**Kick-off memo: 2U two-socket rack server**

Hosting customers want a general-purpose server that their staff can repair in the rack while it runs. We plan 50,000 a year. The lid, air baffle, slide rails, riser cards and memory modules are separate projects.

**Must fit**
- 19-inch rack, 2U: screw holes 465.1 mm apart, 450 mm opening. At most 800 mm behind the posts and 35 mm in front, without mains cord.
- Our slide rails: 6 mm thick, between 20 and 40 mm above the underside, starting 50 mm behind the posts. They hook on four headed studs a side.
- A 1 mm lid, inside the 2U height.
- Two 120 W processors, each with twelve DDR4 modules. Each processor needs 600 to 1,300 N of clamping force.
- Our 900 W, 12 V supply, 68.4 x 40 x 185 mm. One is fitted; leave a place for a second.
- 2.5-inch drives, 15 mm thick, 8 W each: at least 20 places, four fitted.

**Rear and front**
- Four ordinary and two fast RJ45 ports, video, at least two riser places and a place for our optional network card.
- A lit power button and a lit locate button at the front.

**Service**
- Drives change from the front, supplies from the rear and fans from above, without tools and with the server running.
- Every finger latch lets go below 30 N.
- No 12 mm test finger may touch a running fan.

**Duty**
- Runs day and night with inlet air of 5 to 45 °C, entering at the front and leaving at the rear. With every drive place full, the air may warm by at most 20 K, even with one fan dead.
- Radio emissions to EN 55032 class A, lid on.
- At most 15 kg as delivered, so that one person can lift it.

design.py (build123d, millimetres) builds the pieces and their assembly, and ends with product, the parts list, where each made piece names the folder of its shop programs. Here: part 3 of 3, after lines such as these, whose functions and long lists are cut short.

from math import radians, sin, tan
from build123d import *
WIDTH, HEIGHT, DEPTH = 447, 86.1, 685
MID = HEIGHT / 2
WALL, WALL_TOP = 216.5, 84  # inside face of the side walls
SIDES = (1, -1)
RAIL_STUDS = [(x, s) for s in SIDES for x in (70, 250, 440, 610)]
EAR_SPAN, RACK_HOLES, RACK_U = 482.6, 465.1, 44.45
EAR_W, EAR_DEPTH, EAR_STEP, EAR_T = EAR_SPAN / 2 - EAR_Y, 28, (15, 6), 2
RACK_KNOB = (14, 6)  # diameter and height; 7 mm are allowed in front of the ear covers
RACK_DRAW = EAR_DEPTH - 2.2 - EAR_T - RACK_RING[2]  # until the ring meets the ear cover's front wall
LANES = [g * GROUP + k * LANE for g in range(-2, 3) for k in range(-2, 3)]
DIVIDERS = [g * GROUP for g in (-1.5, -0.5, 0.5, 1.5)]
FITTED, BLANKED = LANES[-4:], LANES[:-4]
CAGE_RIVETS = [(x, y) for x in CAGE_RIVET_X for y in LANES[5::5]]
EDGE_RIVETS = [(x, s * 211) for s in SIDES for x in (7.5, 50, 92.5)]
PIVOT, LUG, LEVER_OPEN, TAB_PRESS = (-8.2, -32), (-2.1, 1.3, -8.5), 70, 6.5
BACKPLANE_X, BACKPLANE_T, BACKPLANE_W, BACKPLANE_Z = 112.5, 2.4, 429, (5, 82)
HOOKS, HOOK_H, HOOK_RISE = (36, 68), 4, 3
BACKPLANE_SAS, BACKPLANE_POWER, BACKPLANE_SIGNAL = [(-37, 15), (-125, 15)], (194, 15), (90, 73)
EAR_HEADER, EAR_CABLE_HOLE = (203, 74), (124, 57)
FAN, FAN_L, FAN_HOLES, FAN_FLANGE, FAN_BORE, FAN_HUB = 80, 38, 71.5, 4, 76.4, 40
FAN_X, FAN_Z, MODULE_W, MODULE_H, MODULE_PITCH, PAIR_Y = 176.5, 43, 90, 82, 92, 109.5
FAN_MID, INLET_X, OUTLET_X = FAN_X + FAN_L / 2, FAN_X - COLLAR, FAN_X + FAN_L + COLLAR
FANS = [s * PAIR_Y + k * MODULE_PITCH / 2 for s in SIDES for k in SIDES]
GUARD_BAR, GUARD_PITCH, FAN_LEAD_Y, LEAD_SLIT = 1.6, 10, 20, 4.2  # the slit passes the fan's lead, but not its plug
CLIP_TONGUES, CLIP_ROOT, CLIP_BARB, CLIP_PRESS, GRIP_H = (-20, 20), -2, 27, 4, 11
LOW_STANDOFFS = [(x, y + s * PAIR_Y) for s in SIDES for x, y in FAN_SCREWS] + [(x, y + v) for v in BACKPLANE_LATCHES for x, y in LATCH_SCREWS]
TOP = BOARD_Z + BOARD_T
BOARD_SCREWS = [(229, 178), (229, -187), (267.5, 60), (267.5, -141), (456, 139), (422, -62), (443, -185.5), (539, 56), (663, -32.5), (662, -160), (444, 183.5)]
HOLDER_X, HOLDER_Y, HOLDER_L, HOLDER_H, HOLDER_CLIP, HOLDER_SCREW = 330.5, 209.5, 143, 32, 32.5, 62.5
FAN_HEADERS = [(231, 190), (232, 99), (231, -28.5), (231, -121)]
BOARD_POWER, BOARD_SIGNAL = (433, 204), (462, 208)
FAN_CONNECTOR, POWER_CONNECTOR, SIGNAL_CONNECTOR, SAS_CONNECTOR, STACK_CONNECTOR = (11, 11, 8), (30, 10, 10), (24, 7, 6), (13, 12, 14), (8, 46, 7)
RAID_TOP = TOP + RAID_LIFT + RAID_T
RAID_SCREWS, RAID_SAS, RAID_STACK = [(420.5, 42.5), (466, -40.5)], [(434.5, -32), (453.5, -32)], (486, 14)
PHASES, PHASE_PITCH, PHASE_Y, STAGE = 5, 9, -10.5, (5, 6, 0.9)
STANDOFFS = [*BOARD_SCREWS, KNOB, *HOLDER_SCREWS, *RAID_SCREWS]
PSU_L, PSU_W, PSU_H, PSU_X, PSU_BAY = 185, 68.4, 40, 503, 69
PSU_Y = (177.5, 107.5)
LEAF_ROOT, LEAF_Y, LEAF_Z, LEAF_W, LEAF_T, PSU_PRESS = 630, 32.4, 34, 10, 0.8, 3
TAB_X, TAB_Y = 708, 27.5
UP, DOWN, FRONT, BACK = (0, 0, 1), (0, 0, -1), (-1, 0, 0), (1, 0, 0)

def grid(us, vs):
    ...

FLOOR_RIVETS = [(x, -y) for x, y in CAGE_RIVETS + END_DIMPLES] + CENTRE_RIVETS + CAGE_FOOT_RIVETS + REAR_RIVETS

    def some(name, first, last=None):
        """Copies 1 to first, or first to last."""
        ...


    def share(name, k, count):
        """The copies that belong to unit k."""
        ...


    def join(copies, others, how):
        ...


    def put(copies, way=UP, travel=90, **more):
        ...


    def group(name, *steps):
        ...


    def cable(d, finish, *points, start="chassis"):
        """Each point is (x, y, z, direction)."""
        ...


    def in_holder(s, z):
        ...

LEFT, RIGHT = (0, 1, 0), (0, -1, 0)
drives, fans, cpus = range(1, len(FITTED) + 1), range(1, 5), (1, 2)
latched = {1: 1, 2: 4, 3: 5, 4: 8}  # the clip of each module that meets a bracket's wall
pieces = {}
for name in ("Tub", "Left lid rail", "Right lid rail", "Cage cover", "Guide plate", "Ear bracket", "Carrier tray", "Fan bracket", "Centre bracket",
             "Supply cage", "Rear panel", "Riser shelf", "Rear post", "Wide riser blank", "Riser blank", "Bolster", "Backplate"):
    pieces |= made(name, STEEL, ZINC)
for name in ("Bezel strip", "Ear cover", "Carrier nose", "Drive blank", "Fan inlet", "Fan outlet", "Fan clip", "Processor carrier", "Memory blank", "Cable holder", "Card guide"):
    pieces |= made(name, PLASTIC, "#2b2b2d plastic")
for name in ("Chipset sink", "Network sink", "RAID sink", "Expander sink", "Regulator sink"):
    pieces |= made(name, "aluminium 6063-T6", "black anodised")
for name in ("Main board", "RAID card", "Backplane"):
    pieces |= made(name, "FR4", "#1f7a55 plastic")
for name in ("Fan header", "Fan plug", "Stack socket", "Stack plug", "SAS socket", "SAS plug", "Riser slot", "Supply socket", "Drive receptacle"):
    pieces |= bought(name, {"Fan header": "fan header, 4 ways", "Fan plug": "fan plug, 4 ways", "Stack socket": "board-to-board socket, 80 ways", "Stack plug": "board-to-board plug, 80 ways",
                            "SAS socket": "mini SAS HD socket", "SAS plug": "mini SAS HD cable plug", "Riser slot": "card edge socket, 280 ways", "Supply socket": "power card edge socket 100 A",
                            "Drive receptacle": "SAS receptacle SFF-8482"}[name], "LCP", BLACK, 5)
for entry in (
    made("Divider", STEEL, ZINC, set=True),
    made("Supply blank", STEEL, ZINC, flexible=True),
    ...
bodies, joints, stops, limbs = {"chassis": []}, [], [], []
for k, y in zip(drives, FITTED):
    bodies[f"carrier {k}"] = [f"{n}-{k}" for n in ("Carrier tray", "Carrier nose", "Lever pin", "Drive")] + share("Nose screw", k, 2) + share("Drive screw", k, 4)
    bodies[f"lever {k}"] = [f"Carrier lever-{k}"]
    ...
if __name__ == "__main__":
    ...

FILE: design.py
    for k, y, s in zip(fans, FANS, 2 * SIDES):
        bodies[f"module {k}"] = [f"{n}-{k}" for n in ("Fan housing", "Fan inlet", "Fan outlet")] + share("Fan clip", k, 2) + share("Fan mount", k, 8)
        bodies[f"rotor {k}"] = [f"Fan rotor-{k}"]
        limbs.append({"name": f"grip {k}", "of": f"Fan clip-{latched[k]}", "box": [[-12.8, 30, CLIP_ROOT], [12.8, 48, 43]], "at": [FAN_MID, y + s * (MODULE_W / 2 - 0.8), FAN_Z + CLIP_ROOT], "axis": [s, 0, 0], "range": [0, CLIP_PRESS]})
        joints += [{"name": f"lift {k}", "type": "slide", "on": "chassis", "moves": f"module {k}", "at": [FAN_MID, y, FAN_Z], "axis": UP, "range": [0, 90], "comes_out": True, "after": {f"grip {k}": CLIP_PRESS}, "holds_by": "hand"},
                   {"name": f"fan {k}", "type": "hinge", "on": f"module {k}", "moves": f"rotor {k}", "at": [FAN_MID, y, FAN_Z], "axis": BACK}]
        stops += [{"joint": f"lift {k}", "at": 0, "between": [f"Fan inlet-{k}", f"Fan bracket-{(k + 1) // 2}"]}]
    bodies |= {"supply": ["Supply-1", "Supply handle-1", "Supply latch-1", "Supply tab-1", *some("Latch screw", 2)], "power button": ["Button lamp-1"], "locate button": ["Button lamp-2"]}
    joints += [{"name": "supply", "type": "slide", "on": "chassis", "moves": "supply", "at": [PSU_X, PSU_Y[0], 21], "axis": BACK, "range": [0, 205], "comes_out": True, "after": {"supply latch": PSU_PRESS}}]
    limbs.append({"name": "supply latch", "of": "Supply latch-1", "box": [[LEAF_ROOT, 20, 25], [DEPTH + 40, 40, 42]], "at": [LEAF_ROOT, PSU_Y[0] + LEAF_Y + LEAF_T / 2, LEAF_Z], "axis": DOWN, "range": [0, PSU_PRESS], "with": ["Supply tab-1"]})
    joints += [{"name": name, "type": "slide", "on": "chassis", "moves": name, "at": [-EAR_DEPTH, s * RACK_HOLES / 2, MID], "axis": BACK, "range": [0, 0.8]} for name, s in zip(("power button", "locate button"), SIDES)]
    stops += [{"joint": "supply", "at": 0, "between": ["Supply-1", "Supply socket-1"]}]
    for k, (s, z) in enumerate(grid(SIDES, SIDES), 1):  # loosened, a rack screw draws back until its ring meets the ear cover
        name, ear = f"rack screw {k}", (k + 1) // 2
        bodies[name] = [f"Rack screw-{k}", f"Rack ring-{k}"]
        joints += [{"name": name, "type": "slide", "on": "chassis", "moves": name, "at": [-EAR_DEPTH, s * RACK_HOLES / 2, MID + s * z * RACK_U / 2], "axis": FRONT, "range": [0, RACK_DRAW], "holds_by": "hand"}]
        stops += [{"joint": name, "at": 0, "between": [f"Rack screw-{k}", f"Ear bracket-{ear}"]}, {"joint": name, "at": RACK_DRAW, "between": [f"Rack ring-{k}", f"Ear cover-{ear}"]}]

    on_main = (some("Socket", 2) + some("Memory socket", 24) + some("Riser slot", 2) + some("Supply socket", 2) + some("Fast port", 2) + some("Card socket", 2) + some("Fan header", 4) + some("Power stage", 2 * PHASES)
               + [f"{n}-1" for n in ("Chipset", "Network chip", "Stack socket", "Port gang", "Video port", "Card pin", "Riser post", "Power header", "Signal header", "Bus bar")])
    on_backplane = ["Expander-1", "Power header-2", "Signal header-2", "SAS socket-3", "SAS socket-4", *some("Button header", 2)]
    on_raid = ["RAID chip-1", "SAS socket-1", "SAS socket-2"]
    small_sinks = ["Chipset sink-1", "Network sink-1", "RAID sink-1", "Expander sink-1"]
    blanks = ["Wide riser blank-1", *some("Riser blank", 2)]
    gaskets = ["Long gasket-1", *some("Gasket", 2)]
    joins = (
        join(["Left lid rail-1", "Right lid rail-1"], "Tub-1", "weld") + join(some("Rear post", 2) + ["Riser shelf-1"], "Rear panel-1", "weld")  # spot welds
        + join(some("Standoff", len(STANDOFFS)) + some("Low standoff", len(LOW_STANDOFFS)) + some("Rail stud", len(RAIL_STUDS)), "Tub-1", "press")  # clinched: the sheet flows into an undercut, as at the pins below
        + [["Lid pin-1", "Centre bracket-1", "press"], ["Supply tab-1", "Supply latch-1", "overmould"]] + [[f"Guide post-{k}", f"Bolster-{(k + 1) // 2}", "press"] for k in range(1, 5)]
        + [[divider, plate, "stake"] for divider in some("Divider", len(DIVIDERS)) for plate in some("Guide plate", 2)]
        + join(some("Lever pin", len(drives)), some("Carrier nose", len(drives)), "press")
        + join(on_main, "Main board-1", "solder") + join(on_raid + ["Stack plug-1"], "RAID card-1", "solder") + join(on_backplane + some("Drive receptacle", len(LANES)), "Backplane-1", "solder")
        + [j for kind, count in (("Fan", 4), ("Power", 2), ("Signal", 2), ("Button", 2)) for j in join(some(f"{kind} plug", count), some(f"{kind} header", count), "press")]
        + join(some("SAS plug", 4), some("SAS socket", 4), "press")  # all plugs are held by their own contacts and latches, not by interference
        + [[blank, plate, "snap"] for blank in some("Drive blank", len(BLANKED)) for plate in some("Guide plate", 2)] + join(some("Memory blank", 24), some("Memory socket", 24), "snap") + join(["Supply blank-1"], "Supply cage-1", "snap")
        + join(some("Grommet", 2), "Tub-1", "snap")
        + join(some("Rack ring", 4), some("Rack screw", 4), "press")
        + join(some("Push pin", 10), ["Main board-1"] * 8 + ["RAID card-1"] * 2, "snap")
        + [j for k in fans for j in join(share("Fan mount", k, 8), f"Fan housing-{k}", "snap") + join(share("Fan mount", k, 8), [f"Fan inlet-{k}"] * 4 + [f"Fan outlet-{k}"] * 4, "snap")]
        + join(some("Thermal pad", 3) + ["Thermal tape-1"], small_sinks, "glue") + join(["Thermal tape-1"], "Expander-1", "glue")  # self-adhesive, as are the films and gaskets
        + join(some("Sink label", 2) + some("Thermal film", 2), 2 * some("Processor sink", 2), "glue") + join(some("Insulator", 2), some("Backplate", 2), "glue") + join(some("Gap pad", 2), some("Regulator sink", 2), "glue")
        + join(gaskets + ["Centre film-1", "Card guide-1"], blanks + ["Centre bracket-1", "Tub-1"], "glue")  # the card guide is taped down
    )

    floor_rivets = len(FLOOR_RIVETS)
    order = [
        put("Tub-1"), put(some("Standoff", len(STANDOFFS)) + some("Low standoff", len(LOW_STANDOFFS)), DOWN, 10), put(some("Rail stud", 4), LEFT, 10), put(some("Rail stud", 5, 8), RIGHT, 10),
        put("Left lid rail-1", LEFT, 20), put("Right lid rail-1", RIGHT, 20), put("Grommet-1", LEFT, 15), put("Grommet-2", RIGHT, 15),
        group("cage", put("Guide plate-1"), put(some("Divider", 4)), put("Guide plate-2", UP, 10)), put("@cage", FRONT, 125),
        put("Ear bracket-1", LEFT, 30), put("Ear bracket-2", RIGHT, 30), put(some("Long rivet", 3), RIGHT, 10), put(some("Long rivet", 4, 6), LEFT, 10),
        put("Cage cover-1", UP, 20), put("Supply cage-1"),
        group("rear", put("Rear panel-1"), put(some("Rear post", 2), BACK, 10), put("Riser shelf-1", FRONT, 50)), put("@rear", BACK, 50),

        group("centre", put("Centre bracket-1"), put("Lid pin-1", UP, 10), put("Centre film-1", UP, 20)), put("@centre"),
        put(some("Rivet", floor_rivets), DOWN, 10), put(f"Rivet-{floor_rivets + 1}", LEFT, 10), put(f"Rivet-{floor_rivets + 2}", RIGHT, 10),
        put(some("Rivet", floor_rivets + 3, floor_rivets + 2 + len(CAGE_RIVETS + EDGE_RIVETS)), UP, 10),
        put("Bezel strip-1", FRONT, 30), put("Card guide-1"), put("Card latch-1"), put(some("Long rivet", 7, 8), DOWN, 10),
        *[step for k in (1, 2) for step in (
            group(f"ear {k}", put(f"Ear cover-{k}"), put([f"Button body-{k}", f"Button lamp-{k}"], FRONT, 20), put(f"Button nut-{k}", BACK, 30), put(share("Rack screw", k, 2), FRONT, 50), put(share("Rack ring", k, 2), BACK, 40)), put(f"@ear {k}", FRONT, 30))],
        put(some("Ear screw", 4), FRONT, 30),
        group("main", put("Main board-1"), put(on_main, UP, 30),
              *[step for k in cpus for step in (
                  group(f"backplate {k}", put(f"Backplate-{k}"), put(f"Insulator-{k}", UP, 5)), put(f"@backplate {k}", DOWN, 10),
                  group(f"bolster {k}", put(f"Bolster-{k}"), put(share("Guide post", k, 2), UP, 10)), put(f"@bolster {k}", UP, 30))],
              put(some("Bolster screw", 8), UP, 30),
              put(some("Thermal pad", 2) + some("Gap pad", 2), UP, 20), put(small_sinks[:2] + some("Regulator sink", 2), UP, 20), put(some("Pin spring", 8), UP, 20), put(some("Push pin", 8), UP, 30)),
        put("@main", path=[[0, 0, 0.2], [-6.1, 0, 0], [0, 0, 2], [-10, 0, 0], [0, 0, 90]]),
        put(some("Board screw", len(BOARD_SCREWS)) + ["Thumb screw-1"] + some("Card standoff", 2)),
        put(some("Fan bracket", 2)), put(some("Bracket screw", 4)), put(some("Cable holder", 2)), put(some("Holder screw", 4)),
        group("raid", put("RAID card-1"), put(on_raid, UP, 20), put("Stack plug-1", DOWN, 20), put("Thermal pad-3", UP, 20), put("RAID sink-1", UP, 20), put(some("Pin spring", 9, 10), UP, 20), put(some("Push pin", 9, 10), UP, 30)),
        put("@raid"), put(some("Board screw", len(BOARD_SCREWS) + 1, len(BOARD_SCREWS) + 2)),
        group("backplane", put("Backplane-1"), put(some("Drive receptacle", len(LANES)), FRONT, 20), put(on_backplane, BACK, 20), put("Thermal tape-1", BACK, 20), put("Expander sink-1", BACK, 20)),
        put("@backplane", path=[[0, 0, HOOK_RISE + 0.5], [10, 0, 0], [0, 0, 90]]),
        put(some("Backplane latch", 2), path=[[0, 0, 2.2], [5, 0, 0], [0, 0, 90]]), put(some("Bracket screw", 5, 8)),
        put(["SAS plug-3", "SAS plug-4", "Power plug-2", "Signal plug-2", *some("Button plug", 2)], path=[[13, 0, 0], [0, 0, 90]]), put(some("SAS plug", 2), path=[[0, -14, 0], [0, 0, 90]]), put(["Power plug-1", "Signal plug-1"]),
        put(some("Processor", 2)), put(some("Processor carrier", 2)),
        *[step for k in cpus for step in (
            group(f"cooler {k}", put(f"Processor sink-{k}"), put(f"Sink label-{k}"), put(f"Thermal film-{k}", DOWN, 10), put(share("Load spring", k, 4)), put(share("Sink screw", k, 4) + share("Corner screw", k, 2)),
                  put(share("Screw clip", k, 6)[::2], LEFT, 10), put(share("Screw clip", k, 6)[1::2], RIGHT, 10)),
            put(f"@cooler {k}"))],  # its six captive screws are then run down
        put(some("Memory blank", 24)),
        *[step for k in fans for step in (
            group(f"module {k}", put([f"Fan housing-{k}", f"Fan rotor-{k}"]), put(share("Fan mount", k, 8)[:4], FRONT, 10), put(share("Fan mount", k, 8)[4:], BACK, 10), put(f"Fan inlet-{k}", FRONT, 10),
                  *[put(clip, path=[[1.8, 0, 0], [0, 15 * s, 0]]) for clip, s in zip(share("Fan clip", k, 2), SIDES)], put(f"Fan outlet-{k}", BACK, 10)),
            put(f"@module {k}"))],
        put(some("Fan plug", 4)), put(blanks, UP, 45), put(some("Blank screw", 6), BACK, 30), put(gaskets, UP, 10),
        put(some("Drive blank", len(BLANKED)), FRONT, 55),
        *[step for k in drives for step in (
            group(f"carrier {k}", put(f"Carrier nose-{k}"), put(f"Carrier lever-{k}", FRONT, 25), put(f"Lever pin-{k}", LEFT, 20), put(f"Carrier tray-{k}", BACK, 10), put(share("Nose screw", k, 2), BACK, 10),
                  put(f"Drive-{k}", LEFT, 20), put(share("Drive screw", k, 4), RIGHT, 10)),
            put(f"@carrier {k}", FRONT, 125))],  # it goes in with its lever open, which is then shut
        put("Supply blank-1", BACK, 35),
        group("supply", put(["Supply-1", "Supply handle-1"]), put(["Supply latch-1", "Supply tab-1"], LEFT, 15), put(some("Latch screw", 2), LEFT, 10)), put("@supply", BACK, 205),
    ]

    rear, sas_z, sleeve = BACKPLANE_X + BACKPLANE_T, RAID_TOP + 6, "#33414f rubber"
    cables = [cable(3.5, "black rubber", (FAN_X + FAN_L, y + FAN_LEAD_Y, FAN_Z + 5, BACK), (*header, TOP + FAN_CONNECTOR[2] + 6, DOWN), start=f"module {k}") for k, y, header in zip(fans, FANS, FAN_HEADERS)]
    cables += [
        cable(5.5, sleeve, (RAID_SAS[0][0], -55, sas_z, RIGHT), (463, -134, 34, (1, -1, 0)), (493, -182, 32, RIGHT), (465, -208, 27, FRONT), *in_holder(-1, 25),
              (175, -HOLDER_Y, 25, FRONT), (143, -170, 25, LEFT), (149, -100, 24, LEFT), (rear + 25, BACKPLANE_SAS[0][0] - 6.5, BACKPLANE_SAS[0][1], LEFT)),
        cable(5.5, sleeve, (RAID_SAS[1][0], -55, sas_z, RIGHT), (451, -128, 26, RIGHT), (480, -162, 25, (2, -1, 0)), (513, -192, 28, RIGHT), (482, -212, 33, FRONT), *in_holder(-1, 32),
              (150, -HOLDER_Y, 32, FRONT), (124, -186, 28, LEFT), (rear + 25, BACKPLANE_SAS[1][0] - 6.5, BACKPLANE_SAS[1][1], LEFT)),
        cable(7, "black rubber", (*BOARD_POWER, TOP + 2, UP), (*BOARD_POWER, TOP + 21, UP), (452, 199, 46, LEFT), (428, 210, 44, (-2, 0, -1)), *in_holder(1, 24),
              (170, HOLDER_Y, 20, FRONT), (rear + 21, *BACKPLANE_POWER, FRONT), (rear + 2, *BACKPLANE_POWER, FRONT)),
        cable(4.5, "black rubber", (*BOARD_SIGNAL, TOP + 11, UP), (445, 213, 33, FRONT), *in_holder(1, 33), (170, HOLDER_Y, 72, FRONT), (126, 165, 73, RIGHT), (143, 100, 73, RIGHT),
              (rear + 11, *BACKPLANE_SIGNAL, FRONT)),
    ]
    cables += [cable(2.5, "black rubber", (15 - EAR_DEPTH, s * RACK_HOLES / 2, MID, BACK), (-1, s * 221.5, MID, BACK), (60, s * 221, EAR_CABLE_HOLE[1] - 3, BACK),
                     (EAR_CABLE_HOLE[0], s * WALL, EAR_CABLE_HOLE[1], (0, -s, 0)), (rear + 6, s * EAR_HEADER[0], EAR_HEADER[1], FRONT)) for s in SIDES]

    spec = {
        "size": [TAB_X + 14 + EAR_DEPTH + RACK_KNOB[1], EAR_SPAN, HEIGHT], "grams": 12800, "volts": 230, "watts": 620,  # with all bays full and the fans flat out; as fitted, the air carries 450 W
        "mates": [["Ear bracket-1", "rack 19 2U"], ["Carrier tray-1", "drive 2.5 bay"], ["Fan inlet-1", "fan 80 seat"], ["Memory blank-1", "DIMM"], ["Port gang-1", "RJ45 jack"], ["Supply-1", "C14"]],
        "swap": {"pull": FRONT, "grip": "Carrier lever-1", "release": "tab 1", "tools": False},  # that of a drive; fans and supply have their own joints, and the whole server is screwed to the posts
        "air": {"in": FRONT, "watts": 450, "rise": 15}, "amps": {"Bus bar-1": 15},
    }

    spin = {f"fan {k}": 1440 for k in fans}
    product = {
        "name": "2U two-socket rack server", "yearly": 50000,
        "pieces": pieces, "bodies": bodies, "joins": joins, "joints": joints, "stops": stops, "limbs": limbs, "cables": cables, "order": order, "spec": spec,
        "show": [{"light": True, "seconds": 0.5}, {"move": spin, "seconds": 2, "steady": True},
                 {"move": {"tab 1": TAB_PRESS, "grip 2": CLIP_PRESS, "supply latch": PSU_PRESS}, "seconds": 0.4}, {"move": {"lever 1": LEVER_OPEN}, "seconds": 0.7},
                 {"move": {"drive 1": 90, "lift 2": 50, "supply": 120}, "seconds": 1.2}, {"move": {"drive 1": 0, "lift 2": 0, "supply": 0}, "seconds": 1.2}, {"move": {"lever 1": 0}, "seconds": 0.5},
                 {"move": {"tab 1": 0, "grip 2": 0, "supply latch": 0}, "seconds": 0.2}],
    }
